We are starting a pilot of helpers in shops, plant rooms and reception areas, where doors, shelves and handles are made for people.
For this we need a full-size humanoid robot that walks, carries and greets.

1. **Stature.** Between 1.4 and 1.8 m tall. No wider than 700 mm with its arms hanging, so that it passes our aisles.
2. **Mass.** At most 90 kg. We must be able to hang it from a gantry for tests.
3. **Walking.** 4 km/h on level indoor floors. It must also crouch and stand up again.
4. **Load.** 10 kg in each hand, also with the arms held out level.
5. **Reach.** At least 550 mm from shoulder to fingertip.
6. **Hands.** They must grip handles and boxes and shake hands. They must come off at the wrist on the pattern of our other grippers: 20 mm pilot, four M4 screws on a 31.5 mm circle.
7. **Manners.** It turns its face to a person standing beside it, sees, hears and speaks, and shows by a light that it is on.
8. **Running time.** Two hours on a charge. One person must be able to charge it without opening it, and change the battery without removing any limb cover.
9. **Safety.** It works among the public. There must be a stop on its body and a remote one, and drive power must be off within 1.5 s. It should go down in a controlled way. No bare joints or loose cables on the outside.
10. **Surroundings.** Dry rooms, 10 to 35 °C.
11. **Volume and cost.** 20 a year. Aim for 60,000 euros each to make, with no more than 20,000 euros of tooling in all.
12. **Maker.** A precision machine shop with two fitters. It has no moulding presses for plastics.

---

**What standing, crouching and carrying ask of the joints**

1. I plan on 80 kg for the robot and 10 kg in each hand. Four cases set the torques:
   - Arm out level: the load sits 517 mm from the shoulder and 251 mm from the elbow. 98 N × 0.517 m = 51 N m, and 98 × 0.251 = 25 N m. The arm's own weight adds an estimated 9 and 2 N m.
   - One leg: the hips are 188 mm apart, so 785 N × 0.094 m = 74 N m on hip roll.
   - Crouch: the shin leans 30° at most, which puts the knee 385 × sin 30° = 192 mm ahead of the ankle. Half the weight gives 392 N × 0.192 m = 75 N m.
   - Walking: 1.11 m/s over 0.73 m from hip to ankle is 87°/s with the foot down. The swinging leg must be several times faster.

**One joint module in three sizes**

2. Twenty main axes share one layout: crossed roller bearing, gear, frameless motor, driver board in the cap, and a hollow shaft for the cable. One size for all would have to be the leg's, 98 mm in diameter, which is too thick for an elbow or ankle. Three sizes cover the range, and all twenty use the same driver board.
3. The leg module has two planetary stages: (1 + 75/15)² = 36:1. Its motor gives 2.4 N m × 36 × 0.93 = 80 N m, at 2,300 rpm × 6 / 36 = 383°/s. A 100:1 strain wave gear on this motor would turn at only 138°/s. Arms and ankles do take strain wave gears at 100:1, because they are short and light.

| Axis | Needs, N m | Rated / peak, N m |
|---|---|---|
| Hip pitch | 51 from both loads at arm's length, plus the trunk | 80 / 220 |
| Hip roll | 74 | 80 / 220 |
| Hip yaw | turning only | 80 / 220 |
| Knee | 75 | 80 / 220 |
| Ankle pitch | 77 with the weight 98 mm ahead | 77 / 144 |
| Ankle roll | 27 with the weight 34 mm aside | 27 / 50 |
| Shoulder pitch, roll | about 60 | 66 / 110 |
| Arm yaw, elbow | about 27 | 29 / 54 |
| Wrist | 5 with the load 51 mm off its axis | 5 / 11 |
| Neck | about 1 | 5 / 11 |

**Narrow hips and slim knees**

4. Three axes should cross at each hip. With the roll modules there, 188 − 98 = 90 mm remain between them, but two pitch modules in line need 164. Moving the hips apart to make room puts them 262 mm apart and raises hip roll to 103 N m. So the pitch modules sit 134 mm higher and work the hips through cranks of 50 mm and parallel rods.
5. The knee uses the same crank and rod, with its module in the thigh. A module on the knee's axis would put a 49 mm radius where the calf must fold. The hub is now 20 mm in radius and the knee bends 130°.
6. I hold each rod to 5.9 kN for the output bearing, an estimate to be tested. Its eyes are the weakest section, 2 × 4 × 8 mm beside the bush, and then see 92 MPa. On the straight knee the crank stands only 16.8° off the rod's line, so the peak falls to 5.9 kN × 50 mm × sin 16.8° = 85 N m. That suffices for standing: on one leg, 785 N may pass 108 mm from the knee.

**Ankles that share their motors**

7. One small module per axis would give pitch only 29 × 40/30 = 38.7 N m. Two modules in the calf, each with a rod to the heel, both push on pitch and work against each other for roll: 2 × 38.7 = 77 N m. This also keeps the motors out of the foot. At peak a rod carries 54 N m / 30 mm = 1.8 kN, or 108 MPa in its 4.6 mm neck.

**A trunk built round the battery**

8. There is no waist joint; the hips' yaw turns the trunk. The room holds a 46.8 V, 20 Ah pack, which slides in from behind. 936 Wh / 420 W = 2.2 h.
9. Steel C45 plates form the pelvis, the sides and the shoulder brackets, where room is short and steel is three times as stiff as aluminium. The long limb frames are aluminium 7075-T6, which keeps the swinging mass down.
10. The shoulder pitch modules lie in the chest and leave 88 mm between them for cables. The load bends the arm yaw output with 98 N × 0.423 m = 41 N m, so that module has a pair of bearings.

**Fingers that hold without current**

11. Four micro rotary servos of 0.7 N m would give 2.8 N m, but 10 kg at 39 mm from the knuckles needs 3.83. Self-locking screw servos of 120 N on an 8 mm arm give 4 × 0.96 = 3.84 N m. A crossed link curls each fingertip. The thumb needs less force and uses two small rotary servos, 0.4 N m rated. Wrists and neck use a bought hollow actuator whose flange has the required gripper pattern.

**Skin with only two moulds**

12. There are 58 different nylon shapes. Injection moulds for them would use up the tooling money many times over, so all are printed in PA12, mostly with walls of 2 to 2.5 mm. Limb shells split into a front and a rear half, screwed from behind. Belly and seat are rubber, because the thighs press into them.

**Cables and stopping**

13. One harness of five loose cores runs down each limb from driver to driver. It is a round bundle in the hollow joints and a slack loop past the hinges. Where it can, it lies flat on the frames under the covers.
14. The stop button or the radio stop trips a safety relay. The computer starts a crouch, and the contactor opens after 1 s. I fit no brakes; they would lengthen every module.

**Making**

- Module noses, housings and shafts: turned, then drilled or milled. Caps: milled.
- Gears: hobbed and case-hardened; the ring gear is shaped. The first sun is cut on the shaft, and its seal land is a separate sleeve, so that the hob runs out free.
- Frames and brackets: milled from block, with inner corners rounded for the cutter. The thigh frame serves both legs.
- Chest and back plates: laser-cut, then drilled and tapped.
- Cranks and pins: alloy or case-hardening steel, with journals ground. Ankle cross: alloy steel, turned, then milled.
- Covers: printed. Edges that meet the skin aslant are cut back to a land of about 1 mm.
- Belly and seat skins: pressed in two-part moulds. Soles and gussets: laser-cut.
- Bought: motors, strain wave sets, bearings, hand and wrist servos, battery, computer, camera, speaker, relay and contactor.

**Assembly and service**

1. Build and test each module on the bench.
2. Join both hip sides to the pelvis bridge; set the torso frame on top.
3. Fit the board tray, back frame and neck.
4. Build legs and arms on the bench. Each goes on with six screws at its hip or shoulder roll output, and comes off the same way for repair.
5. Plug in the harnesses; fit the covers. On the torso the front ones go first, because their screws are driven from behind.
6. Slide in the battery, close its door, and zero the joints with the robot hanging from its two eyes.

**Check against the brief**

- Stature: met, 1,600 mm tall (limit 1,800) and 588 mm wide (limit 700).
- Mass: met, 80 kg of 90; two lifting eyes of 80 kg each.
- Walking and crouching: to be tested. Unloaded, the crouch takes 75 of the knee's rated 80 N m, too close, as any weight behind the ankle adds to it; the controller must keep the weight ahead of the ankle. Hip pitch with the trunk is still to be worked out. With 20 kg in hand the knee needs up to 94 N m, and hip roll 92 N m on one leg. Both are above the rating, so only for short spells; how long must be worked out from the motors' heat.
- Load: missed in the fingers, to be tested in the palm. With the load in the palm, shoulder and elbow need about 60 of 66 and 27 of 29 N m, too close while the arm's weight is estimated; it must be weighed. Held 39 mm beyond the knuckles, the load asks about 67 N m of the shoulder and 34 of the elbow, both above the rating but under two thirds of the peak. That allows short holds; how long is to be tested. The closed fingers have no reserve, so a jolt can drop the load: they need stronger screw servos, sized for the jolts of walking and with a force limit that the controller can set, and a larger converter in the forearm to feed them. For handshakes I set that limit to 30 N a servo, which on the half-closed fingers' arm of 9.2 mm gives 30 × 9.2 / 39 = 7 N a finger. Whether a hand can be drawn out of that grip, also when the current fails and the screws lock, is to be tested.
- Reach: met, 626 mm against 550.
- Hands: wrist pattern met, 20 mm pilot and four M4 on 31.5 mm; grip to be tested.
- Manners: met, except hearing, which is to be tested. The microphones lie behind the visor, which would shut them in, so it has four holes of 1.5 mm beside the camera's window. The neck turns 90° each way; there are a camera with microphones, a speaker, and lights in face and chest.
- Running time: to be tested. The battery lasts 2.2 h at a mean of 420 W, but the real walking power is not yet known.
- Battery: met. The charge inlet is reached through a hole in the door. A change takes four door screws and four pack screws.
- Safety: stop time not shown. The relay's delay takes 1 s of the 1.5; its tolerance, the radio link and the contactor's release must be added up. A lone contactor can weld shut, so a second must go in series, both monitored. The controlled crouch is to be tested. Going down in a controlled way is missed if the computer or the supply fails: the robot then falls, because it has no brakes. Every driver must then short its motor's windings through relays that close without current, so that the limbs sink slowly. Their contacts have to be sized for the windings' short-circuit current; this may lengthen the caps. Until tests show that it goes down without toppling, also in mid-step, it stands and walks only in the gantry's slings, kept nearly taut so that a fall does not jerk its eyes.
- Covered joints: missed. The shells stay open behind the knee, where the crank and rod swing, and above the heel, where the ankle's rod ends show. Sewn gaiters must close both gaps, stiff enough that no finger can press them into the crank or rods; folded, they may cost some knee bend. The thumb's servo lead also lies bare in the palm's window and needs a cover on the thumb's base.
- Surroundings: to be tested, above all the modules' heat at 35 °C.
- Cost and tooling: not costed. The shared modules, printed covers, laser-cut plates and the thigh frame common to both legs serve it. Quotes must settle it.
- Volume and maker: not shown. The two fitters' hours for 20 robots a year must be added up; an outside moulder must press the skins.

Other weak spots stay open: hip and knee lose peak torque toward the ends of their travel, and ankle roll narrows toward both ends of pitch. The gait must be worked out within these limits before release. The ankle torques in the table hold for the level foot.

**Open before release**

The model that follows has none of these yet, and all hold up its release:
- Winding relays, a second contactor, gaiters and the thumb lead's cover, because people could be hurt.
- Stronger finger servos that obey the grip limit, with their converter, because a load could fall or a hand be crushed.

design.py (build123d, millimetres) builds the pieces and their assembly, and ends with product, the parts list, where each made piece names the folder of its shop programs. Its other words: bodies: what moves as one, the first standing still; joins: how the copies of a body hold; joints: a tree, each at 0 in the pose drawn; loops: pins that close a linkage; couples: gears, screws, belts and cables; cables: drawn only; order: each copy with the way it comes from, and how far; show: about six seconds of the product at work; bends: pressed aside as the other moves; yearly: how many are made in a year; spec: the ratings, loads, sizes and flows of such a product; drives: what moves each axis; tools: tool points with their payload; balances: it walks, flies, swims or balances. Part 1 of 5:

FILE: design.py
"""Full-size humanoid robot: twenty main axes, neck, wrists and hands. It faces -y; its left side is +x."""

import math
from collections import defaultdict
from functools import cache
from types import SimpleNamespace as Sizes

from build123d import *


# ---------------------------------------------------------------- axes
HIP = Vector(94, 0, 815)
KNEE = Vector(104, 0, 470)
ANKLE = Vector(104, 0, 85)
SHOULDER = Vector(182, 0, 1259)
NECK = Vector(0, 8, 1420)  # where the neck's two axes cross
ARM_SPLAY = 10  # the arms hang this far out from plumb
ARM_SEAM, ELBOW, WRIST = -94, -266, -457  # along the arm from the shoulder
KNEE_BEND, ELBOW_BEND = 130, 125

# ---------------------------------------------------------------- skin
WALL, SHIN_WALL, SEAM = 2.5, 2, 0.6
GROOVE, BEAD = Sizes(width=1, depth=0.7), Sizes(width=3, height=0.8)
POST_D, POST_FLOOR, POST_WELL = 9, 3, 6.4  # screw posts inside the covers
POST_PILOT, POST_GRIP = 2.3, 9  # hole for a thread-forming screw 2.9
# Rows: height, from x, to x, front, back
HEAD_ROWS = [(1384, -9, 9, -68, -50, 2), (1389, -24, 24, -77, -26, 2.1), (1397, -38, 38, -83, 10, 2.2), (1408, -49, 49, -87, 46, 2.3),
             (1421, -57, 57, -90, 66, 2.4), (1436, -64, 64, -93, 78, 2.4), (1452, -71, 71, -95, 86, 2.4), (1481, -76, 76, -96, 93, 2.4),
             (1511, -78, 78, -95, 96, 2.4), (1541, -76, 76, -91, 93, 2.4), (1557, -72, 72, -85, 88, 2.4), (1571, -65, 65, -76, 80, 2.3),
             (1586, -51, 51, -58, 63, 2.2), (1596, -30, 30, -33, 39, 2.1), (1600, -8, 8, -7, 13, 2)]
TORSO_ROWS = [(739, -60, 60, -24, 24, 2.6), (746, -80, 80, -42, 43, 2.6), (762, -104, 104, -60, 63, 2.6), (795, -128, 128, -76, 83, 2.6),
              (840, -141, 141, -83, 93, 2.6), (885, -143, 143, -86, 93, 2.6), (912, -140, 140, -88, 90, 2.6), (942, -131, 131, -89, 85, 2.6),
              (971, -122, 122, -90, 81, 2.6), (995, -120, 120, -91, 80, 2.7), (1031, -122, 122, -92, 81, 2.8), (1076, -131, 131, -93, 86, 2.8),
              (1112, -141, 141, -96, 92, 2.8), (1150, -149, 149, -105, 97, 2.8), (1200, -150, 150, -108, 100, 2.9), (1245, -150, 150, -101, 99, 3),
              (1285, -143, 143, -86, 92, 3), (1312, -134, 134, -70, 82, 2.8), (1328, -115, 115, -60, 75, 2.4), (1339, -90, 90, -55, 71, 2.2),
              (1347, -74, 74, -48, 69, 2.1), (1355, -61, 61, -42, 68, 2)]
THIGH_ROWS = [(474, 50, 149, -46, 46, 2.8), (492, 44, 154, -53, 54, 2.9), (537, 37, 158, -64, 65, 3), (597, 30, 165, -73, 74, 3.3),
              (657, 23, 171, -77, 77, 2.6), (716, 17, 173, -78, 78, 2.3), (760, 19, 170, -76.5, 77, 2.2), (815, 22, 166, -76.9, 76.9, 2.1), (876, 30, 157, -68, 68, 2.1)]
SHIN_ROWS = [(88, 66, 144, -44, 54, 2.6, 8), (117, 70, 140, -40, 55, 2.7, 16), (150, 73, 137, -37, 56, 2.9, 26), (180, 70, 139.5, -38, 58, 3, 28), (210, 66.5, 143.5, -42, 60, 3, 26),
             (240, 63.5, 148, -47, 63, 2.9, 22), (297, 54, 158, -54, 67, 3, 17), (330, 49, 159, -55, 68, 2.9, 15), (360, 47, 160, -55, 67, 2.9, 14),
             (417, 50, 155, -56, 60, 2.7, 6), (447, 51, 152, -55, 56, 2.8), (467, 53, 150, -52, 52, 2.8)]
KNEE_CAP_ROWS = [(408, 66, 134, -47, 20, 3), (430, 60, 140, -55, 20, 3), (465, 58, 142, -60, 20, 3), (492, 61, 140, -58, 20, 3.2), (513, 66, 134, -54, 20, 3.5)]
# Along the foot: y, from x, to x, underside, top, fullness, height of the widest line
FOOT_ROWS = [(-170, 98, 144, -2, 18, 2.6, 10), (-165, 80, 160, -8, 24, 3, 10), (-152, 68, 170, -12, 28, 3.4, 10), (-125, 64, 173, -14, 34, 3.2, 10),
             (-90, 64, 168, -16, 52, 2.7, 12), (-60, 64, 161, -18, 76, 2.7, 16), (-35, 63, 155, -24, 97, 2.6, 24), (-10, 60, 151, -34, 102, 2.6, 34),
             (20, 59, 147, -36, 100, 2.7, 38), (48, 65, 141, -22, 86, 3, 26), (64, 75, 129, -12, 62, 2.6, 20), (70, 91, 113, 0, 36, 2.2, 16)]
# The arm's rows count from the shoulder, along the hanging arm
ARM_TOP_ROWS = [(-94, -46, 37, -44, 44, 2.4), (-70, -41, 38, -42, 43, 2.5), (-45, -35, 42, -39, 41, 2.6), (-18, -30, 46, -36, 39, 2.6)]
UPPER_ARM_ROWS = [(-248, -36, 36, -12, 40, 3), (-236, -35, 34, -15, 40, 3), (-222, -36, 33, -21, 41, 3), (-194, -40, 35, -35, 43, 2.7), (-163, -45, 38, -44, 45, 2.4),
                  (-132, -47, 38, -46, 46, 2.4), (-95, -47, 37, -44, 44, 2.4)]
FOREARM_ROWS = [(-456, -26, 25, -27, 27, 2.3), (-440, -25, 25, -26, 26, 2.3), (-412, -26, 26, -28, 28, 2.3), (-376, -30, 32, -32, 34, 2.4), (-346, -35, 38, -33, 39, 2.6),
                (-316, -38, 41, -25, 41, 3), (-298, -38, 41, -16, 41, 3.2), (-282, -38, 41, -11, 41, 3.2)]
# The hand's rows count from the wrist, the fingers' from their own pivots
HAND_ROWS = [(-83, -18, 17, -43, 43, 5), (-72, -19, 19, -43, 43, 5), (-56, -21, 21, -43, 43, 4.6), (-42, -31, 22, -43, 43, 3.8), (-30, -34, 23, -42, 42, 3.4),
             (-18, -31, 22, -36, 35, 3.2), (-9, -25, 22, -29, 28, 2.6), (-1, -22, 21, -24, 24, 2.4)]
PHALANX_ROWS = [(-38, -16, -4, -7, 7, 3), (-34, -18, -1, -8, 8, 3.2), (-22, -15, 3, -8, 8, 3), (-12, -12, 7, -8, 8, 3.2), (-8, -10, 6, -7.5, 7.5, 3.2)]
FINGERTIP_ROWS = [(-43, -34, -30, -2, 2, 2), (-40, -36, -25, -5, 5, 2.2), (-34, -33, -16, -7, 7, 2.6), (-25, -26, -6, -7.5, 7.5, 2.8), (-22, -22, -4, -7.5, 7.5, 2.8),
                  (-13, -15, 3, -8, 8, 3), (-7, -11, 6, -7.5, 7.5, 3)]
THUMB_ROWS = [(-54, -35, -31, -2, 2, 2), (-51, -39, -26, -6, 6, 2.2), (-43, -37, -19, -8, 8, 2.6), (-32, -31, -11, -8.5, 8.5, 2.8), (-24, -26, -7, -8, 8, 2.8),
              (-14, -21, 3, -8, 8, 2.8), (-6, -15, 4, -6, 6, 2.4), (0, -5, 4, -4, 4, 2)]
# Across the shoulder: x from its centre, front, back, underside, top, fullness, height of the widest line
COLLAR_ROWS = [(-61, -48, 48, -29, 56, 2.6, -4), (-42, -50, 50, -29, 57, 2.6, -4), (-22, -52, 52, -28, 55, 2.6, -4), (-8, -49, 49, -24, 51.5, 2.6, -4), (0, -42, 42, -20, 46, 2.6, -4)]
SHOULDER_BALL = (50, 56, 2.8)  # radius, half depth, fullness
SHOULDER_SPLIT = 25  # the seam of the cap lies in the slot for the arm
SOCKET_R, SOCKET_X = 61, 120  # arm holes of the torso
HIP_BALL_R, HIP_RIM = 67.5, (-48.5, 57.7)
NECK_PROFILE = [(57, 1356), (54, 1372), (52, 1390), (50, 1420)]  # radius, height
NECK_BALL_R, NECK_TOP = 50, 1446
ELBOW_R, ELBOW_SPAN, ELBOW_MIDDLE = 35.5, (-37, 41), (-10, 14)
SOLE_T = 5
THIGH_SLANT = 40  # the thigh shells lie at this slant in their own frame, which is how they fit the printer
# Edges as seen from the front: x, height, corner radius
VISOR_EDGE = [(0, 1389), (22, 1391, 30), (50, 1417, 60), (66, 1465, 150), (70, 1533, 22), (44, 1548, 60), (0, 1549)]
CHEST_EDGE = [(0, 1136), (50, 1138, 300), (101, 1150, 24), (119, 1198, 100), (143, 1247), (170, 1247), (170, 1370), (0, 1370)]
TRIM_EDGE = [(0, 1131), (50, 1133, 300), (103, 1147, 26), (121.5, 1197, 100), (140, 1235), (130, 1240), (0, 1240)]
WAIST_SEAM, CARRIER_HEM = 985, 908  # under its carrier the soft skin gives way to the thighs
CARRIER_MARGIN = 4  # the soft skin overhangs its carrier
BELLY_EDGE = [(0, 730), (170, 730), (170, WAIST_SEAM), (117, WAIST_SEAM), (110, 1030, 150), (108, 1125, 20), (50, 1119, 300), (0, 1118)]
GROIN_EDGE = [(26, 730), (40, 752, 30), (54, 792, 120), (86, 850, 60), (143, 880), (180, 884), (180, 730)]
THIGH_TOP_EDGE = [(0, 722), (24, 732, 20), (62, 740, 45), (107, 815, 150), (153, 869, 6), (180, 874), (180, 900), (0, 900)]
THIGH_ARCH = [(55, 465), (61, 505, 40), (76, 530, 14), (124, 530, 14), (140, 505, 40), (145, 465)]
SHIN_SCOOP = [(53, 475), (58, 440, 50), (78, 409, 26), (122, 409, 26), (143, 440, 50), (149, 475)]
SCOOP_RIM_TOP = 465
KNEE_CAP_EDGE = [(57, 470, 80), (62, 440, 50), (80, 412, 24), (120, 412, 24), (139, 440, 50), (143, 470, 80), (138, 498, 30), (127, 512, 6), (74, 512, 6), (63, 498, 30)]
THIGH_BACK_ARCH = [(72, 465), (72, 530, 10), (121, 530, 3), (121, 604, 4), (146, 604, 4), (146, 465)]
SHIN_BACK_SCOOP = [(72, 475), (72, 408, 10), (146, 400, 4), (146, 475)]
CROTCH_GUSSET = [(0, 746), (37.5, 746), (32.5, 738), (43.5, 738), (43.5, 746.5), (70, 746.5), (70, 760), (50, 765), (46.5, 756), (44.5, 756), (44.5, 757.5),
                 (35.5, 757.5), (35.5, 771), (0, 771)]
HIP_GUSSET = [(112, 882), (126, 876, 30), (139, 867), (145.5, 861), (153, 870), (153, 874, 2), (145, 879), (136.5, 876), (136.5, CARRIER_HEM + 4), (124, CARRIER_HEM + 4)]
GUSSET_T, GUSSET_TAB = 10, [(116, 901), (136, 901), (136, 912), (134, 918), (116, 918)]
ANKLE_GUSSET, ANKLE_GUSSET_T = [(10.1, 16), (10.1, 25, 5.5)], 5  # it shuts the ankle's fork above the cross
ARM_HOLE_EDGE = [(119, 1340), (121, 1305), (143, 1247), (152, 1205), (180, 1205), (180, 1340)]
HIP_SWING = [(-30, -8), (-56, -80), (90, -80), (90, -52), (28, 9)]  # way of the hip bracket through the filler
ARM_SWING = [(-22, -15), (-34, -70), (70, -70), (70, 66), (10, 30)]  # way of the shoulder bracket through the cap
SLEEVE_TOP = [(-60, -48), (0, -26), (60, -26), (60, 0), (-60, 0)]
ELBOW_ARCH = [(-42, -250), (-32, -228, 14), (-1, -221, 90), (30, -228, 14), (42, -250)]
DOOR_EDGE = [(0, 996), (90, 996, 8), (90, 1233, 8), (0, 1233)]
# Edges as seen from the side (y, height) or from above
NECK_NOD = (-25, 15)
RAISED_THIGH = [(-30, 900), (-30, 910), (-100, 936), (-100, 900)]  # the room that it takes from the belly carrier
HEAD_OPENING = [(-52, 1370), (-50, 1392, 10), (0, 1406, 60), (75, 1436), (110, 1436), (110, 1370)]
SHIN_ARCH = [(-60, 118), (-19, 109, 30), (2, 80, 10), (24, 106, 20), (70, 139), (70, 70), (-60, 70)]
FOOT_SIDE = [(-190, SOLE_T), (90, SOLE_T), (90, 48), (30, 68, 30), (-17, 71, 6), (-25, 120), (-190, 120)]
KNEE_GUARD_SECTION = [(-58, 57, 3), (-56, 45.5, 2), (-42, 45.5), (-40, 25, 20), (-46, 0, 35), (-38, -22), (-35.5, -21), (-43, 0, 33), (-37, 25, 20), (-37, 57)]
SOLE_EDGE = [(-39, -168, 28), (68, -168, 28), (66, -100, 200), (42, 10, 200), (32, 66, 30), (-38, 66, 30)]
THUMB_WINDOW = [(-50, -34, 2), (16, -34, 4), (16, -58, 6), (-4, -58, 4), (-6, -72, 6), (-22, -90), (-50, -90)]
# Where an edge meets a skin aslant, it is cut back to a land of about 1, which the printer can form. As seen from the side
VISOR_LAND = [(-75, 1388), (-66.5, 1394, 6), (-64.5, 1401, 15), (-55, 1414, 30), (-50, 1427, 20), (-55, 1451, 40), (-52, 1468, 40), (-51.5, 1504, 60), (-46, 1525, 12), (-55.5, 1536)]
VISOR_LAP = 4  # the crown's land lies so much ahead of the visor's; between them the two are bonded
CHIN_LAND = [(-76.5, 1388), (-74, 1390.5), (-66, 1394), (-60, 1394), (-60, 1388)]
RIB_LAND = [(-30, 984), (-44.5, 1006, 100), (-54.5, 1026, 100), (-63, 1046), (-100, 1046), (-100, 984)]
CARRIER_LAND = [(-34.5, WAIST_SEAM - CARRIER_MARGIN), (-47.5, 1008, 100), (-53, 1023, 20), (-54, 1034), (0, 1034), (0, WAIST_SEAM - CARRIER_MARGIN)]
KNEE_CAP_LANDS = [[(-45, 513), (-36, 502, 14), (0, 502), (0, 513)], [(-41, 424), (-37, 442, 14), (0, 442), (0, 424)]]
SCOOP_LAND = [(-45, 436), (-39, 441, 15), (-31, 458, 30), (-24, SCOOP_RIM_TOP), (-14, SCOOP_RIM_TOP), (-14, 470), (-45, 470)]
OUTER_SCOOP_LAND = -3  # on the leg's outer side it lies further forward
SLEEVE_LAND = [(-30, -34), (2, -24.5, 55), (36, -35.5), (36, 0), (-30, 0)]
BELLY_CREASE, BELLY_DIMPLE = ((86, 984), (70, 922), 2.4, 0.9), 6  # from, to, width, depth; the round at its top
BROW_SEAM, CUFF_SEAM, WELT_SEAM = 4.5, -450, 10  # under the elbow's arch, along the arm, above the floor
FACE_BAR = Sizes(z=1511, length=104, height=9)
CAMERA = Sizes(z=1531, window=12, sound=1.5, sound_at=[(12, -4), (12, 4)])  # sound: holes in the visor for the microphones
CHEST_STRIP = Sizes(low=1203, width=11, bezel=21)
GRILLE = Sizes(low=1162, rows=12, pitch=5, hole=2.2, half=(88, 108), blank=(32, 1171, 1192))

# ---------------------------------------------------------------- screws and fits
# Cap screws are class 12.9. Every thread in metal is set with medium thread-locker
PITCH = {2: 0.4, 2.5: 0.45, 3: 0.5, 4: 0.7, 5: 0.8, 6: 1, 8: 1.25}
CLEARANCE = {2: 2.4, 2.5: 2.9, 3: 3.4, 4: 4.5, 5: 5.5, 6: 6.6}  # ISO 273 medium
CAP_HEAD = {2: 3.8, 2.5: 4.5, 3: 5.5, 4: 7, 5: 8.5, 6: 10}  # ISO 4762
SUNK_HEAD = 2.24  # ISO 10642, in diameters
HEX_KEY = {2: 1.5, 2.5: 2, 3: 2.5, 4: 3, 5: 4, 6: 5}
LEAD_IN, PRESS, SLIP, BOND = 0.4, 0.03, 0.04, 0.06
BALL_SEAT, CUP_OVERSIZE = 0.01, 0.04  # journals of ball bearings are m5; needle cups and wrapped bushes close up in their bores
RING_BOND, RING_GEAR_PLAY, SEAL_OVERSIZE = 0.03, 0.1, 0.15  # RING_BOND: for retaining compound round a ball bearing
PIN_PRESS = 0.02  # the holes for the planets' and the frame's m6 pins are this much under size
BUSH_FIT, RACE_FIT = 0.02, 0.01  # journals are this much under size: f7 in wrapped bushes, h6 in needle cups and rod end balls
SHIM = 0.2  # behind each ring of a crossed roller bearing, picked to nip it by 0.02
DOWEL, SMALL_DOWEL, DOWEL_PLAY = Sizes(d=4, length=10, sunk=6), Sizes(d=2, length=8, sunk=5), 0.02  # they locate the frame's bolted joints
PIN_CAP = Sizes(d=17, t=2, screw=(3, 8))  # it keeps a pivot pin in, or a rod on its pin

# ---------------------------------------------------------------- joint modules
# z runs from the output face back to the cap. output, mount, tie: thread, bolt circle, screw length.
# rated: the motor's torque x ratio x efficiency (0.93 planetary, 0.7 strain wave); the strain wave sets bear 108 and 39 N m on average.
# peak: the leg's is its motor's, the small one's is its gearing's, and the shoulder's is a current limit that spares its output screws.
LEG_DRIVE = Sizes(
    name="Leg", od=98, length=82, hub=40, bearing=(65, 10), nose=72, plate=11.5, output=(6, 28, 12), mount=(5, 86, 20), tie=(3, 91, 65), dowel=3,
    ring=(18, 38.5), pilot=79.5, pitch_d=75, stator=85, stack=(47.5, 70.5), gap_d=63, magnet_bore=51, overhang=2, winding=5.5, rim=2.2, ball=(21, 5),
    rows=1, ratio=36, rated=80, peak=220, speed=380)
SHOULDER_DRIVE = Sizes(
    name="Shoulder", od=82, length=62, hub=30, bearing=(55, 10), nose=61, plate=8, output=(5, 21, 12), mount=(4, 73, 10), tie=(3, 76, 40), dowel=3,
    ring=(25, 31.5), pilot=70, pitch_d=63.5, stator=70, stack=(39.5, 52.5), gap_d=51, magnet_bore=40, overhang=0.5, winding=5, rim=2, ball=(18, 4),
    rows=1, ratio=-100, rated=66, peak=110, speed=210)
SMALL_DRIVE = Sizes(
    name="Small", od=62, length=60, hub=25, bearing=(41, 8), nose=46, plate=6, output=(4, 18, 10), mount=(3, 55, 8), tie=(3, 56, 40), dowel=2,
    ring=(21, 26.5), pilot=50, pitch_d=43.2, stator=50, stack=(34, 48), gap_d=35, magnet_bore=26, overhang=2, winding=4, rim=1.6, ball=(18, 4),
    rows=1, ratio=-100, rated=29, peak=54, speed=304)
# The whole arm bends the yaw module's output, so that is the small module with a longer nose for a matched pair of bearings
ARM_YAW_DRIVE = Sizes(**vars(SMALL_DRIVE) | dict(name="Arm yaw", rows=2, length=SMALL_DRIVE.length + SMALL_DRIVE.bearing[1])
                      | {span: tuple(z + SMALL_DRIVE.bearing[1] for z in getattr(SMALL_DRIVE, span)) for span in ("ring", "stack")})
TIES = 8
SPIGOT = 1.5  # depth of every pilot
OUTPUT_GRIP = 3.6  # metal under the heads of the output screws
SHAFT_D, SHAFT_BORE, SEAL_D, SEAL_W = 12, 8.5, 14, 3  # round the cable tube the bore is a long gap seal for the grease
SEAL_LEAD = (13.2, 1.2)  # the cone that opens the seal's lip: its small end and its length
SHAFT_FLAT, FLAT_PLAY = 0.6, 0.15  # two flats back up the press fit of a rotor bell or a wave generator
TUBE_D, CABLE_BORE = 8, 7
CABLE_BUSH = Sizes(bore=6, length=6, flange=(9, 0.6))
EDGE_GUARD = 0.8
BULKHEAD, BELL_WEB, AIR_GAP = 2, 4.5, 0.6
BELL_RECESS = 0.5  # inside its collar the bell is sunk to the shaft's end, so that both run clear of the output's encoder ring
DRIVER = Sizes(d=48, t=1.6, below_cap=7, bore=9, posts=[(0, 15.5), (0, -15.5)], room=4.2, socket=(13, 14, 3.5))  # socket: from radius, slot width, depth at the rim
BRIDGES = {"U": (1, 0), "V": (1, -19.6), "W": (-1, 0)}  # the driver's half bridges: way round, and shift along x
# The winding's leads are left long, drawn through the driver's holes as the cap goes on, then soldered and clipped through its windows
TERMINAL = Sizes(at=(9.9, 18.3), hole=1.5, window=6, window_at=(9.9, 19.2))  # of a half bridge
THERMISTOR = Sizes(pads=[(-19.6, 9.6), (-18.6, 12.4)], hole=0.7, window_at=(-18.6, 11))
HEAT_PAD = Sizes(at=(11.15, 14), size=(8, 4), over=1)  # it lies on a half bridge's two transistors
# The output's ring has two poles on its face and reaches under its sensor, so that the steel bell behind it strengthens its field.
# The motor's has twenty, as the rotor has, so its field dies within millimetres, and a steel collar stands between them
ENCODER = Sizes(t=1.5, gap=1.5, output_d=17, collar=18.5, motor=(21, 26), output_sensor=7.2, motor_sensor=13)
CAP_RIM, TIE_SEAT = 5.5, 3.5  # from the module's back
MODULE, SUN_TEETH, PLANET_TEETH, RING_TEETH, BACKLASH = 1, 15, 30, 75, 0.08
RING_FORM = dict(root=0.85, tip=1.25, thicker=BACKLASH)
SPLINE_FORM = dict(root=0.7, tip=1.02, thicker=-0.04)
PLANET_ORBIT = MODULE * (SUN_TEETH + PLANET_TEETH) / 2
SLOW_STAGE = Sizes(carrier=(12, 17.8), planet=(18, 28), pin=8, bore=12, pin_length=16)
FAST_STAGE = Sizes(carrier=(28.5, 33.3), planet=(33.5, 38.5), pin=5, bore=7, pin_length=10)
FAST_SUN = (FAST_STAGE.planet[0] + 0.2, FAST_STAGE.planet[1] + 0.4)  # it runs on past its planets, so that their teeth clear the seal sleeve behind it
CARRIER_D = 58
THRUST = Sizes(t=0.4, stage=(18, 54), bulkhead=(23, 72))  # washers that locate the planets and the floating carrier
SERVO = Sizes(d=42, length=50, flange=6, bolts=31.5, pilot=20, bore=7, rated=5, peak=11, speed=360)  # bought, for neck and wrists

# ---------------------------------------------------------------- legs
CRANK = Sizes(throw=50, t=9, pin=12, bush=14, rod=134, rod_t=8, shank=10, eye=11, play=0.2)  # hip pitch and knee
RING_STEP = 360 / RING_TEETH
HIP_CRANK_ANGLE, KNEE_CRANK_ANGLE = 90 + 27 * RING_STEP, 90 - 34 * RING_STEP  # in the side view, from +y toward +z: whole teeth from upright
PELVIS_FACE = 22.5  # x of the hip pitch outputs
HIP_KEEPER = Sizes(d=83, t=2, circle=73, screws=8)  # it clamps the hip bearing's outer ring
BRIDGE = Sizes(y=(38, 54), z=(42, 88), bolts=[(46, 59), (46, 79)], dowels=[(46, 48), (46, 69)], sensor=[(-14, 53.5), (14, 53.5)])
ROLL_FACE, YAW_FACE = 40, -70  # hip roll and yaw outputs from the hip's centre
HIP_CABLE_WAY, HIP_CABLE_WELL = -59, 15  # floor of the slot in the hip bracket, and the well in which the harness bends
FILLER_POSTS = [(-43, 35), (-43, -35)]
THIGH_HALF, THIGH_BOLTS = 18, [(x, y) for x in (-9, 9) for y in (-56, 56)]
THIGH_DOWELS = [(0, -56), (0, 56)]
THIGH_RELIEF = 26.5  # the back of the thigh takes this much of the angle that the bent knee leaves
KNEE_PIN = Sizes(d=15, needle=21, width=16, hub=20, fork=(19, 28), slot=45, notch=(8, 61))  # notch: where the crank pin crosses the fork
FORK_RIM = ((-KNEE_PIN.fork[0], KNEE_PIN.notch[0] + 1, -KNEE_PIN.notch[1]), (KNEE_PIN.fork[0], 30, KNEE_PIN.hub))  # corners of the zone behind the knee where a finger meets the fork's inner edge
KNEE_WASHER = Sizes(d=28, t=1.5, sunk=0.75)  # the pair leaves the shin's fork 0.5 of end play
THIGH_POSTS, THIGH_TIES = [(0, 235, 62), (0, 185, 62)], [(33, 690), (158, 690), (154, 652), (62, 538)]
KNEE_GUARD_X = -4
KNEE_GUARD_SCREWS, KNEE_CAP_SCREWS = [(KNEE_GUARD_X + x, 30) for x in (-8, 8)], [(-10, -57), (4, -57)]
KNEE_CAP_POST = Sizes(d=7.4, length=20, web=6)  # each hangs under a web, so that the driver passes below the crank pin
ANKLE_DRIVES = [Vector(-34.5, -4, -100), Vector(30, -8, -165)]  # output faces from the knee
ANKLE_CRANK = Sizes(throw=30, t=6, eye=7, boss=(10, 0.5), angle=-8)
ANKLE_CRANK_WAIST = [(40, 6.5), (12.6, 6.5, 6), (7, 12.4, 10), (-8, 17), (40, 17)]  # the slanting rod passes through this step
ANKLE_ROD = Sizes(d=8, thread=6, grip=10, relief=(4.6, 2), shank=8.5, end=29)  # end: from a ball's centre to its rod end's face
ROD_NUT = Sizes(flats=10, t=3, room=6)  # the upper rod end is tight on its shoulder; the lower is turned into line with it and locked by this nut
ROD_STUDS = (ANKLE_ROD.grip, ANKLE_ROD.grip + ROD_NUT.room)  # upper and lower
ROD_END, WIDE_ROD_END = Sizes(ball=13, width=8, eye=20, eye_width=5.5), Sizes(ball=16, width=12, eye=22, eye_width=5.5)
BALL_PIN = Sizes(d=8, short=0.2, screw=(5, 8))  # a solid journal carries each ball; the screw only keeps it on
CROSS = Sizes(half=10, pin=10, bush=12, trunnion=19, fork=18)
HEEL_SHAFT = Sizes(y=40, d=10, half=8, lug=6)
SHIN_POSTS, SHIN_TIES = [(0, -133, 33), (0, -262, 8)], [(64, 411), (143, 352), (104, 235), (104, 150)]
FOOT_PLATE = Sizes(t=10, edge=[(-29, -150, 16), (57, -150, 16), (52, -80, 60), (27, 50, 16), (-29, 50, 16)], posts=[(-16, -95), (38, -95), (-22, 40), (20, 40)])
FOOT_BOLTS = {-1: [(-14, -17), (14, -17)], 1: [(-14, 27), (14, 27)]}
FOOT_DOWELS = {-1: [(-5.5, -17), (5.5, -17)], 1: [(-14, 17), (14, 17)]}

# ---------------------------------------------------------------- torso and head
WAIST = Sizes(z=1000, t=12, pelvis_bolts=(-50, -38.5, 38.5, 50), pelvis_dowels=(-26, 26), side_bolts=(-32, 32), side_dowels=(-18, 18), back=60,
              crank_way=(22.2, -37, 0))  # the hip cranks swing up into this window: half its width, from y, to y
SIDE_FRAME = Sizes(x=106, t=12, half=43, top=1305, edge=102, front=(1035, 1110, 1222, 1286), back=(1222, 1286), collar=(-30, 30))
PLATE_T = 8  # chest, back and collar plates
BATTERY = Sizes(half=85, y=(-36, 57), z=(1010, 1208), upper=[(-25, 1220), (25, 1220)], lower=[(-14, 1005), (14, 1005)])
CHARGE_INLET = Sizes(at=(0, 1050), d=20, face=78, plug=15)  # it is the pack's own, and is reached through the door
BATTERY_SOCKET = Sizes(z=1192, half=(20, 12), depth=18, screws=[(-25, 8), (25, 8)], lead=(15, 1197.5))
CHEST_WAY, BACK_WAY = Sizes(at=[(-48, 1282.5), (48, 1282.5)], size=(38, 17)), Sizes(at=[(0, 1284)], size=(58, 14))  # slots for cables
POWER_BOARD = Sizes(width=146, height=84, z=1066, stand=6, holes=[(x, y) for x in (-68, 68) for y in (-37, 37)] + [(8, 17)])  # the fifth post backs the screw terminals
POWER_PLUGS = {"leg": (52, -36), "inertial": (30, -36), "arm": (57, 36), "fan": (68, 10), "drives": (42, 35), "neck": (28, 36), "battery": (13, 35), "logic": (2, 36),
               "computer": (-16, 36), "coil": (-33, 36), "stop": (-44, 36), "switch": (-68, 0), "resistor": (67, -8)}  # sockets, from the board's centre
FUSES = {"LEG_L": (56, -22), "LEG_R": (-48, -22), "ARM_L": (53, 22), "ARM_R": (-61, 22), "NECK": (24, 22)}  # on the board's back
FUSE_WINDOW = (12, 20)  # in the chest frame: the fuses are pulled from the battery bay
LOGIC_FUSE = Sizes(at=(16, 1226), half=(10, 6), depth=14, screws=[(-14, 0), (14, 0)])
BRAKE_RESISTOR = Sizes(at=(90, 1148), half=(24, 10), depth=16, screws=[(-28, 0), (28, 0)])
SAFETY_RELAY = Sizes(at=(64, 1256), half=(22, 20), depth=22, screws=[(-27, 0), (27, 0)])
COMPUTER = Sizes(z=1238, half=(40, 35), depth=28, screws=[(x, y) for x in (-45, 45) for y in (-28, 28)])
FAN = Sizes(at=[(-74, 1210), (74, 1210)], size=40, t=10, screws=[(-16, -16), (16, 16)])
SPEAKER = Sizes(z=1172, screws=[(-25, 0), (25, 0)])
CONTACTOR = Sizes(z=1256, screws=[(-29, 0), (29, 0)])
STOP_BUTTON, MAIN_SWITCH = Vector(0, 97, 1266), Vector(-30, 97, 1258)
BUTTON_SEAT = 3.5
LIFTING_EYES = [(-68, 58), (68, 58)]  # upright in the collar plate, in open wells behind the neck
EYE = Sizes(thread=8, shank=13, collar=16, bore=20, stock=6.3, height=33.3, ear=12, well=36)  # JIS B 1168, M8
CHEST_POSTS, RIB_POSTS, BELLY_POSTS = [(20, 1284), (52, 1150)], [(114, 1140), (22, 1125)], [(82, 1098), (82, 1030)]
BACK_POSTS, DOOR_POSTS, SEAT_TIES = [(102, 1060, 43), (102, 1180, 43), (76, 1288, 51)], [(62, 1222, 51), (50, 1005, 60)], [(120, 922), (-120, 922)]
SLEEVE_SCREWS = [(0, -33), (0, 33)]
HEAD_WEB = Sizes(y=(-4, 4), top=148, posts=[(-22, 142), (22, 142)], nape=(0, 62), carrier=[(-12, 94), (12, 94)])  # from the neck's centre
FACE_BOARD = Sizes(y=-66, width=92, height=14, holes=[(-42, 0), (42, 0)])
CAMERA_SCREWS = [(-13, 0), (13, 0)]

# ---------------------------------------------------------------- the bought main switch
MAIN_SWITCH_BARREL = 12  # barrel thread, major diameter
MAIN_SWITCH_HEAD = 14  # head diameter
MAIN_SWITCH_HEAD_H = 1.5  # head height
MAIN_SWITCH_BUTTON = 9  # button diameter
MAIN_SWITCH_RAISE = 0.3  # how far the button stands above the head
MAIN_SWITCH_TRAVEL = 1.5  # button travel
MAIN_SWITCH_THREAD_L = 12  # threaded length behind the panel's front
MAIN_SWITCH_DEPTH = 18  # depth behind the panel's front, without the tabs
MAIN_SWITCH_TABS = [[-2.5, 0], [2.5, 0]]  # tabs' places, x and y
MAIN_SWITCH_TAB_L = 5  # tab length
MAIN_SWITCH_NUT = 14  # nut across flats
MAIN_SWITCH_PANEL = 2  # panel thickness for which the nut is drawn
MAIN_SWITCH_RING = []  # diameter of the light ring, on lit sizes

# ---------------------------------------------------------------- arms and hands
SHOULDER_ROLL_FACE, SHOULDER_YOKE_BACK, ELBOW_FACE = 29, -48, 28
CAP_POSTS, CAP_TIES = [(-34, 0, 38), (-53, 0, 38)], [(-38, 36), (-53, 29)]
ARM_FLANGE = 6  # the screws of the arm yaw output are not sunk, and so much longer
SLEEVE_POSTS = [(-8, -70), (8, -70)]
ARM_BOLTS = [(x, y) for x in (-7, 3) for y in (-36, 36)]
ARM_DOWELS = [(-2, -36), (-2, 36)]
UPPER_ARM_POSTS, UPPER_ARM_TIES = [(4, -196, 24), (14, -212, 24)], [(-34, -168), (24, -168), (-22, -208)]
ELBOW_NECK = Sizes(start=35, step=40, root=4.5)  # from the elbow's axis: just outside the barrel, each frame's plate runs into its block with a radius
ELBOW_TAB, ELBOW_CAP_SCREWS = (6, -218), [(3, -21), (13, -18)]
FOREARM_POSTS, FOREARM_TIES = [(0, -340, 18), (0, -375, 18)], [(-23, -335), (25, -335), (-17, -384)]
HAND_CONVERTER = Sizes(at=(1, -358), half=(13, 13), depth=11, screws=[(-17, 0), (17, 0)])  # on the forearm's web
FOREARM_WEB = 5  # half its thickness
PALM = Sizes(plate=(-2, 4), flange=5, posts=[(2, -26), (20, -27)], lug=3)
KNUCKLE = Vector(-2, 0, -92)  # from the wrist
FINGER_PITCH, FINGER_WIDTH = 19.5, 16
FINGERS = {"index": "Fingertip", "middle": "Middle fingertip", "ring": "Fingertip", "little": "Little fingertip"}
FINGERTIP_SCALE = {"Fingertip": 0.9, "Middle fingertip": 1, "Little fingertip": 0.62}
# From the knuckle: the middle joint, the servo's pin, and the ends of the link that curls the tip
FINGER = Sizes(joint=(-9, -34), drive=(-6.5, -6.5), anchor=(5, -5), curl=(-15.5, -35), link_t=1.5, fork=8.4)
FINGER_SERVO = Sizes(size=12, z=(14, 56), screws=(24, 48), slot=(-9.3, -4.5), stroke=(-1.6, 11.4))
# A finger's servo pulls 120 N on an arm of 6.5 as drawn, 9.2 half closed and 8 closed: four closed fingers give 3.8 N m, which is 10 kg at 39 from the knuckles
FINGER_DRIVE, THUMB_DRIVE = Sizes(rated=0.78, peak=1.1, speed=150), Sizes(rated=0.4, peak=0.7, speed=150)
THUMB = Sizes(at=Vector(-23, -16, -47), servo=(12.5, 27), screws=(16, 24), horn=(12, 4, 3.6))  # horn: the steel bar on a servo's shaft
HORN_SOCKET = Sizes(milled=0.05, printed=0.25, rib=1.6, ribs=(-3.5, 3.5))  # room a side; in the printed thumb four crush ribs take up the backlash
HORN_PIN = -2.2  # the cross pin that keeps the thumb's base on its horn, from the servo's face


# ================================================================ features
ADD, CUT, KEEP = Mode.ADD, Mode.SUBTRACT, Mode.INTERSECT
TOP, SIDE = Plane.XY, Plane.YZ  # sketches in x, y along z; in y, z along x
FRONT = Plane.XZ  # sketches in x, z; features on it are given from y to y
FAR = 200
CENTRE = ((0, 0),)


def polar(radius, angle):
    return radius * math.cos(math.radians(angle)), radius * math.sin(math.radians(angle))


def bolt_circle(diameter, count):
    return [polar(diameter / 2, (k + 0.5) * 360 / count) for k in range(count)]


def both_sides(points):
    return [(side * p[0], *p[1:]) for p in points for side in (1, -1)]


def symmetric(half):
    """An outline from its half at +x."""
    return [*half, *((-p[0], *p[1:]) for p in reversed(half) if p[0])]


def rectangle(u0, u1, v0, v1, radius=0):
    return [(u0, v0, radius), (u1, v0, radius), (u1, v1, radius), (u0, v1, radius)]


def facing(origin, z_dir, x_dir=None):
    return Plane(origin=origin, z_dir=z_dir, x_dir=x_dir or ((0, 0, 1) if z_dir[0] else (1, 0, 0)))


def outline(plane, corners, grow=0):
    """A sketch through corners (u, v) or (u, v, radius)."""
    turn = sum(a[0] * b[1] - a[1] * b[0] for a, b in zip(corners, [*corners[1:], corners[0]]))
    with BuildSketch(plane) as sketch:
        Polygon(*[c[:2] for c in (corners if turn > 0 else corners[::-1])], align=None)
        for u, v, radius in (c for c in corners if len(c) > 2 and c[2]):
            fillet(sketch.vertices().sort_by_distance((u, v, 0))[0], radius)
        if grow:
            offset(amount=grow, kind=Kind.INTERSECTION)
    return sketch.sketch


def start_of(plane, a, b):
    return plane.offset(-max(a, b) if plane is FRONT else min(a, b))


def prism(plane, corners, a, b, mode=ADD, grow=0):
    """Extrudes an outline from a to b."""
    return extrude(outline(start_of(plane, a, b), corners, grow), abs(b - a), dir=plane.z_dir, mode=mode)


def rounds(plane, diameter, a, b, at=CENTRE, mode=ADD):
    """Extrudes circles from a to b."""
    with BuildSketch(start_of(plane, a, b)) as sketch:
        with Locations(*[tuple(p[:2]) for p in at]):
            Circle(diameter / 2)
    return extrude(sketch.sketch, abs(b - a), dir=plane.z_dir, mode=mode)


def holes(plane, diameter, a, b, at=CENTRE):
    rounds(plane, diameter, a, b, at, CUT)


def tapped(plane, thread, mouth, end, at=CENTRE):
    """Blind threads from mouth to end, with the tap drill's hole beyond."""
    holes(plane, thread, mouth, end, at)
    holes(plane, thread - PITCH[thread], end, end + math.copysign(2 * PITCH[thread], end - mouth), at)


def counterbored(plane, thread, mouth, seat, end, at=CENTRE):
    holes(plane, CLEARANCE[thread], mouth, end, at)
    holes(plane, CAP_HEAD[thread] + 0.5, mouth, seat, at)


def dowel_seats(plane, face, way, at, dowel=DOWEL):
    """Blind holes that dowels are pressed into."""
    d = dowel.d - PIN_PRESS
    for u, v in at:
        mouth = Plane(origin=plane.from_local_coords((u, v, face)), x_dir=plane.x_dir, z_dir=plane.z_dir * way)
        turned([(0, 0), (d, 0), (d, dowel.sunk), (0, dowel.sunk + 0.3 * d)], mouth, CUT)


def dowel_holes(plane, a, b, at, dowel=DOWEL):
    holes(plane, dowel.d + DOWEL_PLAY, a, b, at)


def lever(plane, first, second, a, b, mode=ADD):
    """Extrudes two circles (u, v, radius) and the tangents between them."""
    way = math.degrees(math.atan2(second[1] - first[1], second[0] - first[0]))
    spread = math.degrees(math.acos((first[2] - second[2]) / math.dist(first[:2], second[:2])))
    near = [Vector(first[:2]) + Vector(polar(first[2], way + t)) for t in (spread, 180, -spread)]
    far = [Vector(second[:2]) + Vector(polar(second[2], way + t)) for t in (-spread, 0, spread)]
    with BuildSketch(start_of(plane, a, b)) as sketch:
        with BuildLine():
            ThreePointArc(*near)
            Line(near[2], far[0])
            ThreePointArc(*far)
            Line(far[2], near[0])
        make_face()
    return extrude(sketch.sketch, abs(b - a), dir=plane.z_dir, mode=mode)


def chamfered(profile):
    """The points (radius, z) of a half section with corners (diameter, z) or (diameter, z, chamfer)."""
    corners, points = [Vector(p[0] / 2, p[1]) for p in profile], []
    for k, (corner, given) in enumerate(zip(corners, profile)):
        beside = (corners[k - 1], corners[(k + 1) % len(corners)])
        points += [corner + (other - corner).normalized() * given[2] for other in beside] if len(given) > 2 else [corner]
    return [(p.X, p.Y) for p in points]


def turned(profile, plane=TOP, mode=ADD):
    """Revolves a half section about the plane's normal."""
    section = Plane(origin=plane.origin, x_dir=plane.x_dir, z_dir=-plane.y_dir)
    return revolve(outline(section, chamfered(profile)), Axis(plane.origin, plane.z_dir), mode=mode)


def seat(plane, diameter, mouth, end):
    """A bore with a lead-in at its mouth."""
    lead = math.copysign(LEAD_IN, end - mouth)
    turned([(0, mouth), (diameter + 2 * LEAD_IN, mouth), (diameter, mouth + lead), (diameter, end), (0, end)], plane, CUT)


def ring(bore, outside, a, b):
    with BuildPart() as part:
        turned([(bore, a), (outside, a), (outside, b), (bore, b)])
    return part.part


def other_hand(piece):
    return mirror(piece, Plane.YZ)


# ================================================================ sculpted bodies
def oval(plane, level, u0, u1, v0, v1, fullness, widest):
    """A closed superellipse on the plane, raised to level."""
    points = []
    for k in range(20):
        c, s = polar(1, 81 + 18 * k)
        reach = (abs(c) ** fullness + abs(s) ** fullness) ** (-1 / fullness)
        v = widest + reach * s * (v1 - widest if s > 0 else widest - v0)
        points.append(plane.from_local_coords(((u0 + u1 + reach * c * (u1 - u0)) / 2, v, level)))
    return Wire([Edge.make_spline(points, periodic=True, parameters=list(range(21)))])


def evenly(rows):
    """Rows at even steps, on curves that pass through the given ones and never overshoot them."""
    steps = [math.hypot(b[0] - a[0], max(abs(v - u) for u, v in zip(a[1:5], b[1:5]))) for a, b in zip(rows, rows[1:])]
    rates = [[(v - u) / h for u, v in zip(a, b)] for a, b, h in zip(rows, rows[1:], steps)]
    slopes = [rates[0], *([2 * p * q / (p + q) if p * q > 0 else 0 for p, q in zip(a, b)] for a, b in zip(rates, rates[1:])), rates[-1]]
    out, count = [], round(1.7 * len(rows))
    for i in range(count):
        s, k = i * sum(steps) / (count - 1), 0
        while k < len(steps) - 1 and s > steps[k]:
            s, k = s - steps[k], k + 1
        t, h = s / steps[k], steps[k]
        weights = ((1 + 2 * t) * (1 - t) ** 2, t * t * (3 - 2 * t), t * (1 - t) ** 2 * h, t * t * (t - 1) * h)
        out.append([sum(w * v for w, v in zip(weights, column)) for column in zip(rows[k], rows[k + 1], slopes[k], slopes[k + 1])])
    return out


def sculpted(rows, inset=0, plane=TOP, shut=(False, False)):
    """A loft through rows. With inset it is the room inside, which runs past the open ends and stops short of the shut ones."""
    rows = evenly([(*r[:6], r[6] if len(r) > 6 else (r[3] + r[4]) / 2) for r in rows])
    if inset:
        inner = []
        for k, row in enumerate(rows):
            a, b = rows[max(k - 1, 0)], rows[min(k + 1, len(rows) - 1)]
            sides = [row[i] + inset * math.hypot(1, (b[i] - a[i]) / (b[0] - a[0])) * (1 if i % 2 else -1) for i in range(1, 5)]
            if not (shut[0] and row[0] < rows[0][0] + inset or shut[1] and row[0] > rows[-1][0] - inset):
                inner.append([row[0] - 0.3 * (k == 0) + 0.3 * (k == len(rows) - 1), *sides, *row[5:]])
        rows = inner
    return Solid.make_loft([oval(plane, *row) for row in rows])


def groove(core, level):
    """What a level groove takes off a body, down to its core."""
    with BuildPart() as band:
        rounds(TOP, 2 * FAR, level - GROOVE.width / 2, level + GROOVE.width / 2)
        add(core, mode=CUT)
    return band.part


def leave_posts(ties=(), rear=(), front=()):
    """Takes screw posts out of a cover's room: ties join two halves; rear and front posts (x, z, y) stand on the frame at y."""
    posts = [rounds(FRONT, POST_D, -FAR, FAR, [p], Mode.PRIVATE) for p in ties]
    posts += [rounds(FRONT, POST_D, p[2], FAR, [p], Mode.PRIVATE) for p in rear]
    posts += [rounds(FRONT, POST_D, p[2], -FAR, [p], Mode.PRIVATE) for p in front]
    add(posts, mode=CUT)


def drill_posts(ties=(), rear=(), front=(), split=0):
    """Screw wells from behind, and pilot holes in the front posts."""
    well = [(CLEARANCE[3], POST_FLOOR), (POST_WELL, POST_FLOOR), (POST_WELL, FAR), (0, FAR)]
    pilot = [(0, -POST_GRIP), (POST_PILOT, -POST_GRIP), (POST_PILOT, 0)]
    kinds = [([(*p, split) for p in ties], [*pilot, (CLEARANCE[3], 0), *well]), (rear, [(0, 0), (CLEARANCE[3], 0), *well]), (front, [*pilot, (0, 0)])]
    add([turned(profile, facing((x, y, z), (0, 1, 0)), Mode.PRIVATE) for spots, profile in kinds for x, z, y in spots], mode=CUT)


def largest(part):
    return Part([max(part.solids(), key=lambda solid: solid.bounding_box(optimal=False).diagonal)])


def half(shell, side, ties, split=0):
    """The front (-1) or rear (1) half of a shell. The halves meet on their posts and show a seam."""
    with BuildPart() as keep:
        prism(FRONT, rectangle(-400, 400, -700, 1700), split - SEAM * (side < 0), side * FAR)
        if side < 0 and ties:
            rounds(FRONT, POST_D - 2, split - SEAM, split, ties)
    with BuildPart() as part:
        add(shell)
        add(keep.part, mode=KEEP)
    return largest(part.part)


# ================================================================ standard parts
@cache
def make_cap_screw(thread, length):
    """ISO 4762."""
    with BuildPart() as screw:
        turned([(0, -length), (thread, -length), (thread, 0), (CAP_HEAD[thread], 0), (CAP_HEAD[thread], thread), (0, thread)])
        with BuildSketch(TOP.offset(thread)):
            RegularPolygon(HEX_KEY[thread] / 2, 6, major_radius=False)
        extrude(amount=-0.55 * thread, mode=CUT)
    return screw.part


def make_button_screw(thread, length):
    """ISO 7380."""
    with BuildPart() as screw:
        turned([(0, -length), (thread, -length), (thread, 0), (1.9 * thread, 0), (1.9 * thread, 0.55 * thread, 0.4 * thread), (0, 0.55 * thread)])
        with BuildSketch(TOP.offset(0.55 * thread)):
            RegularPolygon(HEX_KEY[thread - 1] / 2, 6, major_radius=False)
        extrude(amount=-0.4 * thread, mode=CUT)
    return screw.part


def make_sunk_screw(thread, length):
    """ISO 10642."""
    with BuildPart() as screw:
        turned([(0, -length), (thread, -length), (thread, (1 - SUNK_HEAD) * thread / 2), (SUNK_HEAD * thread, 0), (0, 0)])
        with BuildSketch(TOP):
            RegularPolygon(HEX_KEY[thread - 0.5] / 2, 6, major_radius=False)
        extrude(amount=-0.4 * thread, mode=CUT)
    return screw.part


def make_cover_screw(length):
    """Thread-forming pan head screw 2.9."""
    with BuildPart() as screw:
        turned([(0, -length), (0.6, -length), (2.9, 2.3 - length), (2.9, 0), (5.5, 0), (5.5, 2.4, 1), (0, 2.4)])
        with Locations((0, 0, 2.4)):
            Box(2.8, 0.7, 2.4, mode=CUT)
            Box(0.7, 2.8, 2.4, mode=CUT)
    return screw.part


def make_rod_nut():
    """ISO 4035."""
    bore, corners = ANKLE_ROD.thread, ROD_NUT.flats + 2
    with BuildPart() as nut:
        with BuildSketch():
            RegularPolygon(ROD_NUT.flats / 2, 6, major_radius=False)
        extrude(amount=ROD_NUT.t)
        turned([(bore, 0), (corners, 0, 1.1), (corners, ROD_NUT.t, 1.1), (bore, ROD_NUT.t)], mode=KEEP)
    return nut.part


def make_dowel(diameter, length):
    return ring(0, diameter, 0, length)


def make_cable_bush():
    b, outside = CABLE_BUSH, CABLE_BORE - BOND
    with BuildPart() as bush:
        turned([(b.bore, -b.length), (outside, -b.length), (outside, 0), (b.flange[0], 0), b.flange, (b.bore, b.flange[1], 0.5)])
    return bush.part


def make_edge_guard(way):
    with BuildPart() as guard:
        with BuildSketch():
            SlotOverall(*way.size)
            offset(amount=-EDGE_GUARD, mode=CUT)
        extrude(amount=PLATE_T)
    return guard.part


# ================================================================ joint modules
def stations(m):
    """Places along a module's axis that follow from its sizes."""
    board = m.length - DRIVER.below_cap
    bell = board - ENCODER.gap - ENCODER.t
    wall = m.ring[1] + 0.5
    boss = bell - BELL_WEB - 0.5
    race = SPIGOT + m.rows * m.bearing[1]
    return Sizes(race=race, shoulder=race + SHIM, nose=m.ring[0] + SPIGOT, housing=m.ring[1] - SPIGOT, wall=wall, boss=boss, bell=bell, board=board,
                 shaft_end=bell - BELL_RECESS, balls=(wall + SEAL_W, boss - m.ball[1]), cap=m.length - CAP_RIM, magnets=(m.stack[0] - m.overhang, m.stack[1] + m.overhang))


def dowel_spot(m):
    return [(m.output[1] / 2, 0)]


def module_seat(plane, m):
    """In the frame that carries a module: its pilot, a lip that clamps the bearing's outer ring, and six screws."""
    holes(plane, m.bearing[0] - 5, 0, m.plate)
    seat(plane, m.nose, m.plate, SPIGOT)
    counterbored(plane, m.mount[0], 0, m.mount[0] + 0.5, m.plate, bolt_circle(m.mount[1], 6))


def output_seat(plane, m, back, sunk=True):
    """On the piece that a module turns: a boss that clamps the bearing's inner ring, a pilot, a dowel, six screws and the cable bore."""
    rounds(plane, m.hub + 6, -1, SPIGOT)
    seat(plane, m.hub + SLIP, SPIGOT, 0)
    holes(plane, CLEARANCE[m.output[0]], -back, 0, bolt_circle(m.output[1], 6))
    if sunk:
        holes(plane, CAP_HEAD[m.output[0]] + 0.5, -back, -OUTPUT_GRIP, bolt_circle(m.output[1], 6))
    holes(plane, m.dowel + 0.1, 0, -2.4, dowel_spot(m))
    holes(plane, CABLE_BORE, -back, 0)


def output_holes(m, plane=TOP):
    tapped(plane, m.output[0], 0, m.output[2] - OUTPUT_GRIP + 1.6, bolt_circle(m.output[1], 6))
    holes(plane, m.dowel, 0, 4, dowel_spot(m))


def tooth_flanks(teeth, root, tip, thicker):
    """For each tooth, three points up one involute flank and three down the other, and one more at each foot if the root lies below the base circle."""
    pitch = MODULE * teeth / 2
    base = pitch * math.cos(math.radians(20))
    foot = max(base, pitch - root)

    def half_angle(radius):
        roll = math.acos(base / radius)
        return math.degrees((math.pi * MODULE / 2 + thicker) / (2 * pitch) + math.tan(math.radians(20)) - math.radians(20) - math.tan(roll) + roll)

    radii = (foot, 0.6 * foot + 0.4 * (pitch + tip), pitch + tip)
    flank = [(r, half_angle(r)) for r in radii]
    flank = [(pitch - root, flank[0][1])] * (foot > pitch - root) + flank
    return [[[polar(r, 360 * k / teeth + way * a) for r, a in flank[::-way]] for way in (-1, 1)] for k in range(teeth)]

def toothed(teeth, a, b, mode=ADD, root=1.25 * MODULE, tip=MODULE, thicker=-BACKLASH):
    """Extrudes a spur gear's outline, with a tooth on +x; a sun has a gap there."""
    flanks = [flank for tooth in tooth_flanks(teeth, root, tip, thicker) for flank in tooth]
    edges = []
    for k, flank in enumerate(flanks):
        edges.append(Edge.make_three_point_arc(*(flank[:3] if k % 2 else flank[-3:])))
        if len(flank) > 3:
            edges.append(Edge.make_line(*(flank[2:] if k % 2 else flank[:2])))
        edges.append(Edge.make_line(flank[-1], flanks[(k + 1) % len(flanks)][0]))
    extrude(Pos(0, 0, a) * Rot(0, 0, 180 / teeth * (teeth == SUN_TEETH)) * Face(Wire(edges)), b - a, dir=(0, 0, 1), mode=mode)


def planet_spots():
    return [polar(PLANET_ORBIT, angle) for angle in (0, 120, 240)]


def nose_profile(m):
    z, room, end = stations(m), min(m.pitch_d + 2.5, 66), SPIGOT + 0.1
    return [(m.bearing[0], end, LEAD_IN), (m.nose - SLIP, end, LEAD_IN), (m.nose - SLIP, m.plate), (m.od, m.plate), (m.od, z.nose), (m.pilot, z.nose, LEAD_IN),
            (m.pilot, m.ring[0] - 0.3), (room, m.ring[0] - 0.3), (room, z.shoulder + 1.5), (m.bearing[0] - 5, z.shoulder + 1.5), (m.bearing[0] - 5, z.shoulder), (m.bearing[0], z.shoulder)]


def make_nose(m):
    z = stations(m)
    with BuildPart() as nose:
        turned(nose_profile(m))
        if m is LEG_DRIVE:  # its mounting screws pass on into the ring gear
            holes(TOP, CLEARANCE[m.mount[0]], m.plate, z.nose, bolt_circle(m.mount[1], 6))
            holes(TOP, m.tie[0], m.plate, z.nose, bolt_circle(m.tie[1], TIES))
        else:
            tapped(TOP, m.mount[0], m.plate, m.mount[0] + 0.5 + m.mount[2] + 2 * PITCH[m.mount[0]], bolt_circle(m.mount[1], 6))
            tapped(TOP, m.tie[0], z.nose, m.length - TIE_SEAT - m.tie[2] - 2 * PITCH[m.tie[0]], bolt_circle(m.tie[1], TIES))
    return nose.part


def housing_profile(m, pocket=True):
    z, ball_d, ball_w = stations(m), m.ball[0] + RING_BOND, m.ball[1]
    floor, rib = z.wall + BULKHEAD, (z.balls[0] + ball_w, z.balls[1])
    room = [(m.stator + BOND, m.stack[0]), (m.stator - 1.6, m.stack[0]), (m.stator - 1.6, floor), (ball_d + 3.4, floor), (ball_d + 3.4, z.boss)]
    return [(ball_d, z.wall, LEAD_IN), (m.pilot, z.wall), (m.pilot, z.housing, LEAD_IN), (m.od, z.housing), (m.od, z.cap), (m.stator + BOND, z.cap, LEAD_IN),
            *(room if pocket else [(m.stator + BOND, z.boss)]), (ball_d, z.boss, LEAD_IN), (ball_d, rib[1]), (ball_d - 1.6, rib[1]), (ball_d - 1.6, rib[0]), (ball_d, rib[0])]


def make_housing(m):
    z = stations(m)
    with BuildPart() as housing:
        turned(housing_profile(m))
        holes(TOP, CLEARANCE[3], z.housing, z.cap, bolt_circle(m.tie[1], TIES))
    return housing.part


def make_cap(m):
    z = stations(m)
    deck, roof = z.board + DRIVER.t, z.board + DRIVER.t + DRIVER.room
    inner, width, notch = DRIVER.socket
    with BuildPart() as cap:
        turned([(0, z.cap), (m.od, z.cap), (m.od, m.length), (0, m.length)])
        holes(TOP, m.stator - 1, z.cap, roof)
        rounds(TOP, 5, deck, roof, DRIVER.posts)
        holes(TOP, 2, deck, m.length, DRIVER.posts)
        holes(TOP, CABLE_BORE, roof, m.length)
        holes(TOP, TERMINAL.window, roof, m.length, [*at_bridges(TERMINAL.window_at), THERMISTOR.window_at])
        for side in (1, -1):  # windows over the two sockets
            prism(TOP, rectangle(side * inner, side * m.stator / 2, -width / 2, width / 2, 2.5), z.cap, m.length, CUT)
            prism(TOP, rectangle(side * (inner + 3), side * m.od, -width / 2, width / 2), m.length - notch, m.length, CUT)
        for x, y in bolt_circle(m.tie[1], TIES):  # the screw heads lie in open pockets
            lever(TOP, (x, y, 3), (1.2 * x, 1.2 * y, 3), m.length - TIE_SEAT, m.length, CUT)
        holes(TOP, CLEARANCE[3], z.cap, m.length, bolt_circle(m.tie[1], TIES))
    return cap.part


def seal_land(m, start):
    (small, length), end = SEAL_LEAD, stations(m).balls[0]
    return [(SEAL_D, *start), (SEAL_D, end - length), (small, end)]


def shaft_profile(m):
    z, journal = stations(m), SHAFT_D + BALL_SEAT
    if m is LEG_DRIVE:
        (start, end), tips = FAST_SUN, MODULE * (SUN_TEETH + 2)
        front = [(SHAFT_BORE, start), (tips, start), (tips, end), (journal, end)]
    else:
        front = [(SHAFT_BORE, m.ring[0]), *seal_land(m, (m.ring[0], LEAD_IN)), (journal, z.balls[0])]
    return [*front, (journal, z.shaft_end, LEAD_IN), (SHAFT_BORE, z.shaft_end)]


def seal_sleeve_profile():
    """The leg shaft's seal land. It goes on behind the sun, so that the hob runs out free."""
    bore, start = SHAFT_D + BALL_SEAT + RING_BOND, FAST_SUN[1]
    return [(bore, start), *seal_land(LEG_DRIVE, (start,)), (bore, stations(LEG_DRIVE).balls[0])]


def shaft_flats(m):
    """Distance from the axis, from and to: under the bell, and under a wave generator."""
    z = stations(m)
    return [(SHAFT_D / 2 - SHAFT_FLAT, z.bell - BELL_WEB, z.shaft_end), *[(SEAL_D / 2 - SHAFT_FLAT, m.ring[0] - 1, m.ring[1])] * (m is not LEG_DRIVE)]


def bore_flats(reach, a, b):
    for side in (1, -1):
        prism(TOP, rectangle(side * (reach + FLAT_PLAY), side * (reach + 2), -3.5, 3.5), a, b)


def flatted_blank(m, profile):
    with BuildPart() as blank:
        turned(profile)
        for reach, a, b in shaft_flats(m):
            for side in (1, -1):
                prism(TOP, rectangle(side * reach, side * SEAL_D, -5, 5), a, b, CUT)
    return blank.part


def make_rotor_shaft(m):
    with BuildPart() as shaft:
        add(flatted_blank(m, shaft_profile(m)))
        if m is LEG_DRIVE:  # the first sun is cut on the shaft
            toothed(SUN_TEETH, 0, m.length, KEEP, tip=1.1 * MODULE)
    return shaft.part


def bell_profile(m, bore=SHAFT_D + BALL_SEAT - PRESS):
    z, outside = stations(m), m.magnet_bore - BOND
    web, pilot, top = z.bell - BELL_WEB, ENCODER.motor[0] - BOND, z.bell + ENCODER.t
    collar = [(pilot, z.bell), (pilot, top), (ENCODER.collar, top), (ENCODER.collar, z.shaft_end)]
    return [(outside - 3.4, z.magnets[0]), (outside, z.magnets[0], LEAD_IN), (outside, z.bell), *collar, (bore, z.shaft_end), (bore, web), (outside - 3.4, web)]


def make_rotor_bell(m):
    with BuildPart() as bell:
        turned(bell_profile(m))
        bore_flats(*shaft_flats(m)[0])
    return bell.part


def make_stator(m):
    """Lamination stack with its potted end windings."""
    (a, b), outer, inner = m.stack, m.stator - 2 * m.rim, m.gap_d + 2.6
    with BuildPart() as stator:
        turned([(m.gap_d, a), (inner, a), (inner, a - m.winding), (outer, a - m.winding), (outer, a), (m.stator, a),
                (m.stator, b), (outer, b), (outer, b + m.winding), (inner, b + m.winding), (inner, b), (m.gap_d, b)])
    return stator.part


def make_rotor(m):
    return ring(m.magnet_bore, m.gap_d - 2 * AIR_GAP, *stations(m).magnets)


def make_outer_race(m):
    return ring((m.hub + m.bearing[0]) / 2 + 0.1, m.bearing[0], SPIGOT, SPIGOT + m.bearing[1])


def make_inner_race(m):
    return ring(m.hub, (m.hub + m.bearing[0]) / 2, SPIGOT, SPIGOT + m.bearing[1])


def make_outer_shim(m):
    return ring(m.bearing[0] - 5, m.bearing[0] - 0.1, 0, SHIM)


def make_inner_shim(m):
    return ring(m.hub + 0.1, m.hub + 5, 0, SHIM)


def make_ball_outer(m):
    return ring(SHAFT_D + 3, m.ball[0], 0, m.ball[1])


def make_ball_inner(m):
    return ring(SHAFT_D, SHAFT_D + 2.9, 0, m.ball[1])


def make_lip_seal(m):
    rim = m.ball[0] + SEAL_OVERSIZE
    with BuildPart() as seal:
        turned([(SEAL_D, 0.4), (SEAL_D + 1.6, 1.8), (rim - 1.3, 1.8), (rim - 1.3, 0), (rim, 0), (rim, SEAL_W), (SEAL_D + 1.6, SEAL_W), (SEAL_D, 1.2)])
    return seal.part


def tube_span(m):
    return 4, stations(m).bell + ENCODER.t


def make_cable_tube(m):
    return ring(CABLE_BORE, TUBE_D, *tube_span(m))


def make_output_encoder_ring():
    return ring(TUBE_D + BOND, ENCODER.output_d, 0, ENCODER.t)


def make_motor_encoder_ring():
    return ring(*ENCODER.motor, 0, ENCODER.t)


def at_bridges(spot):
    return [(way * (spot[0] + shift), way * spot[1]) for way, shift in BRIDGES.values()]
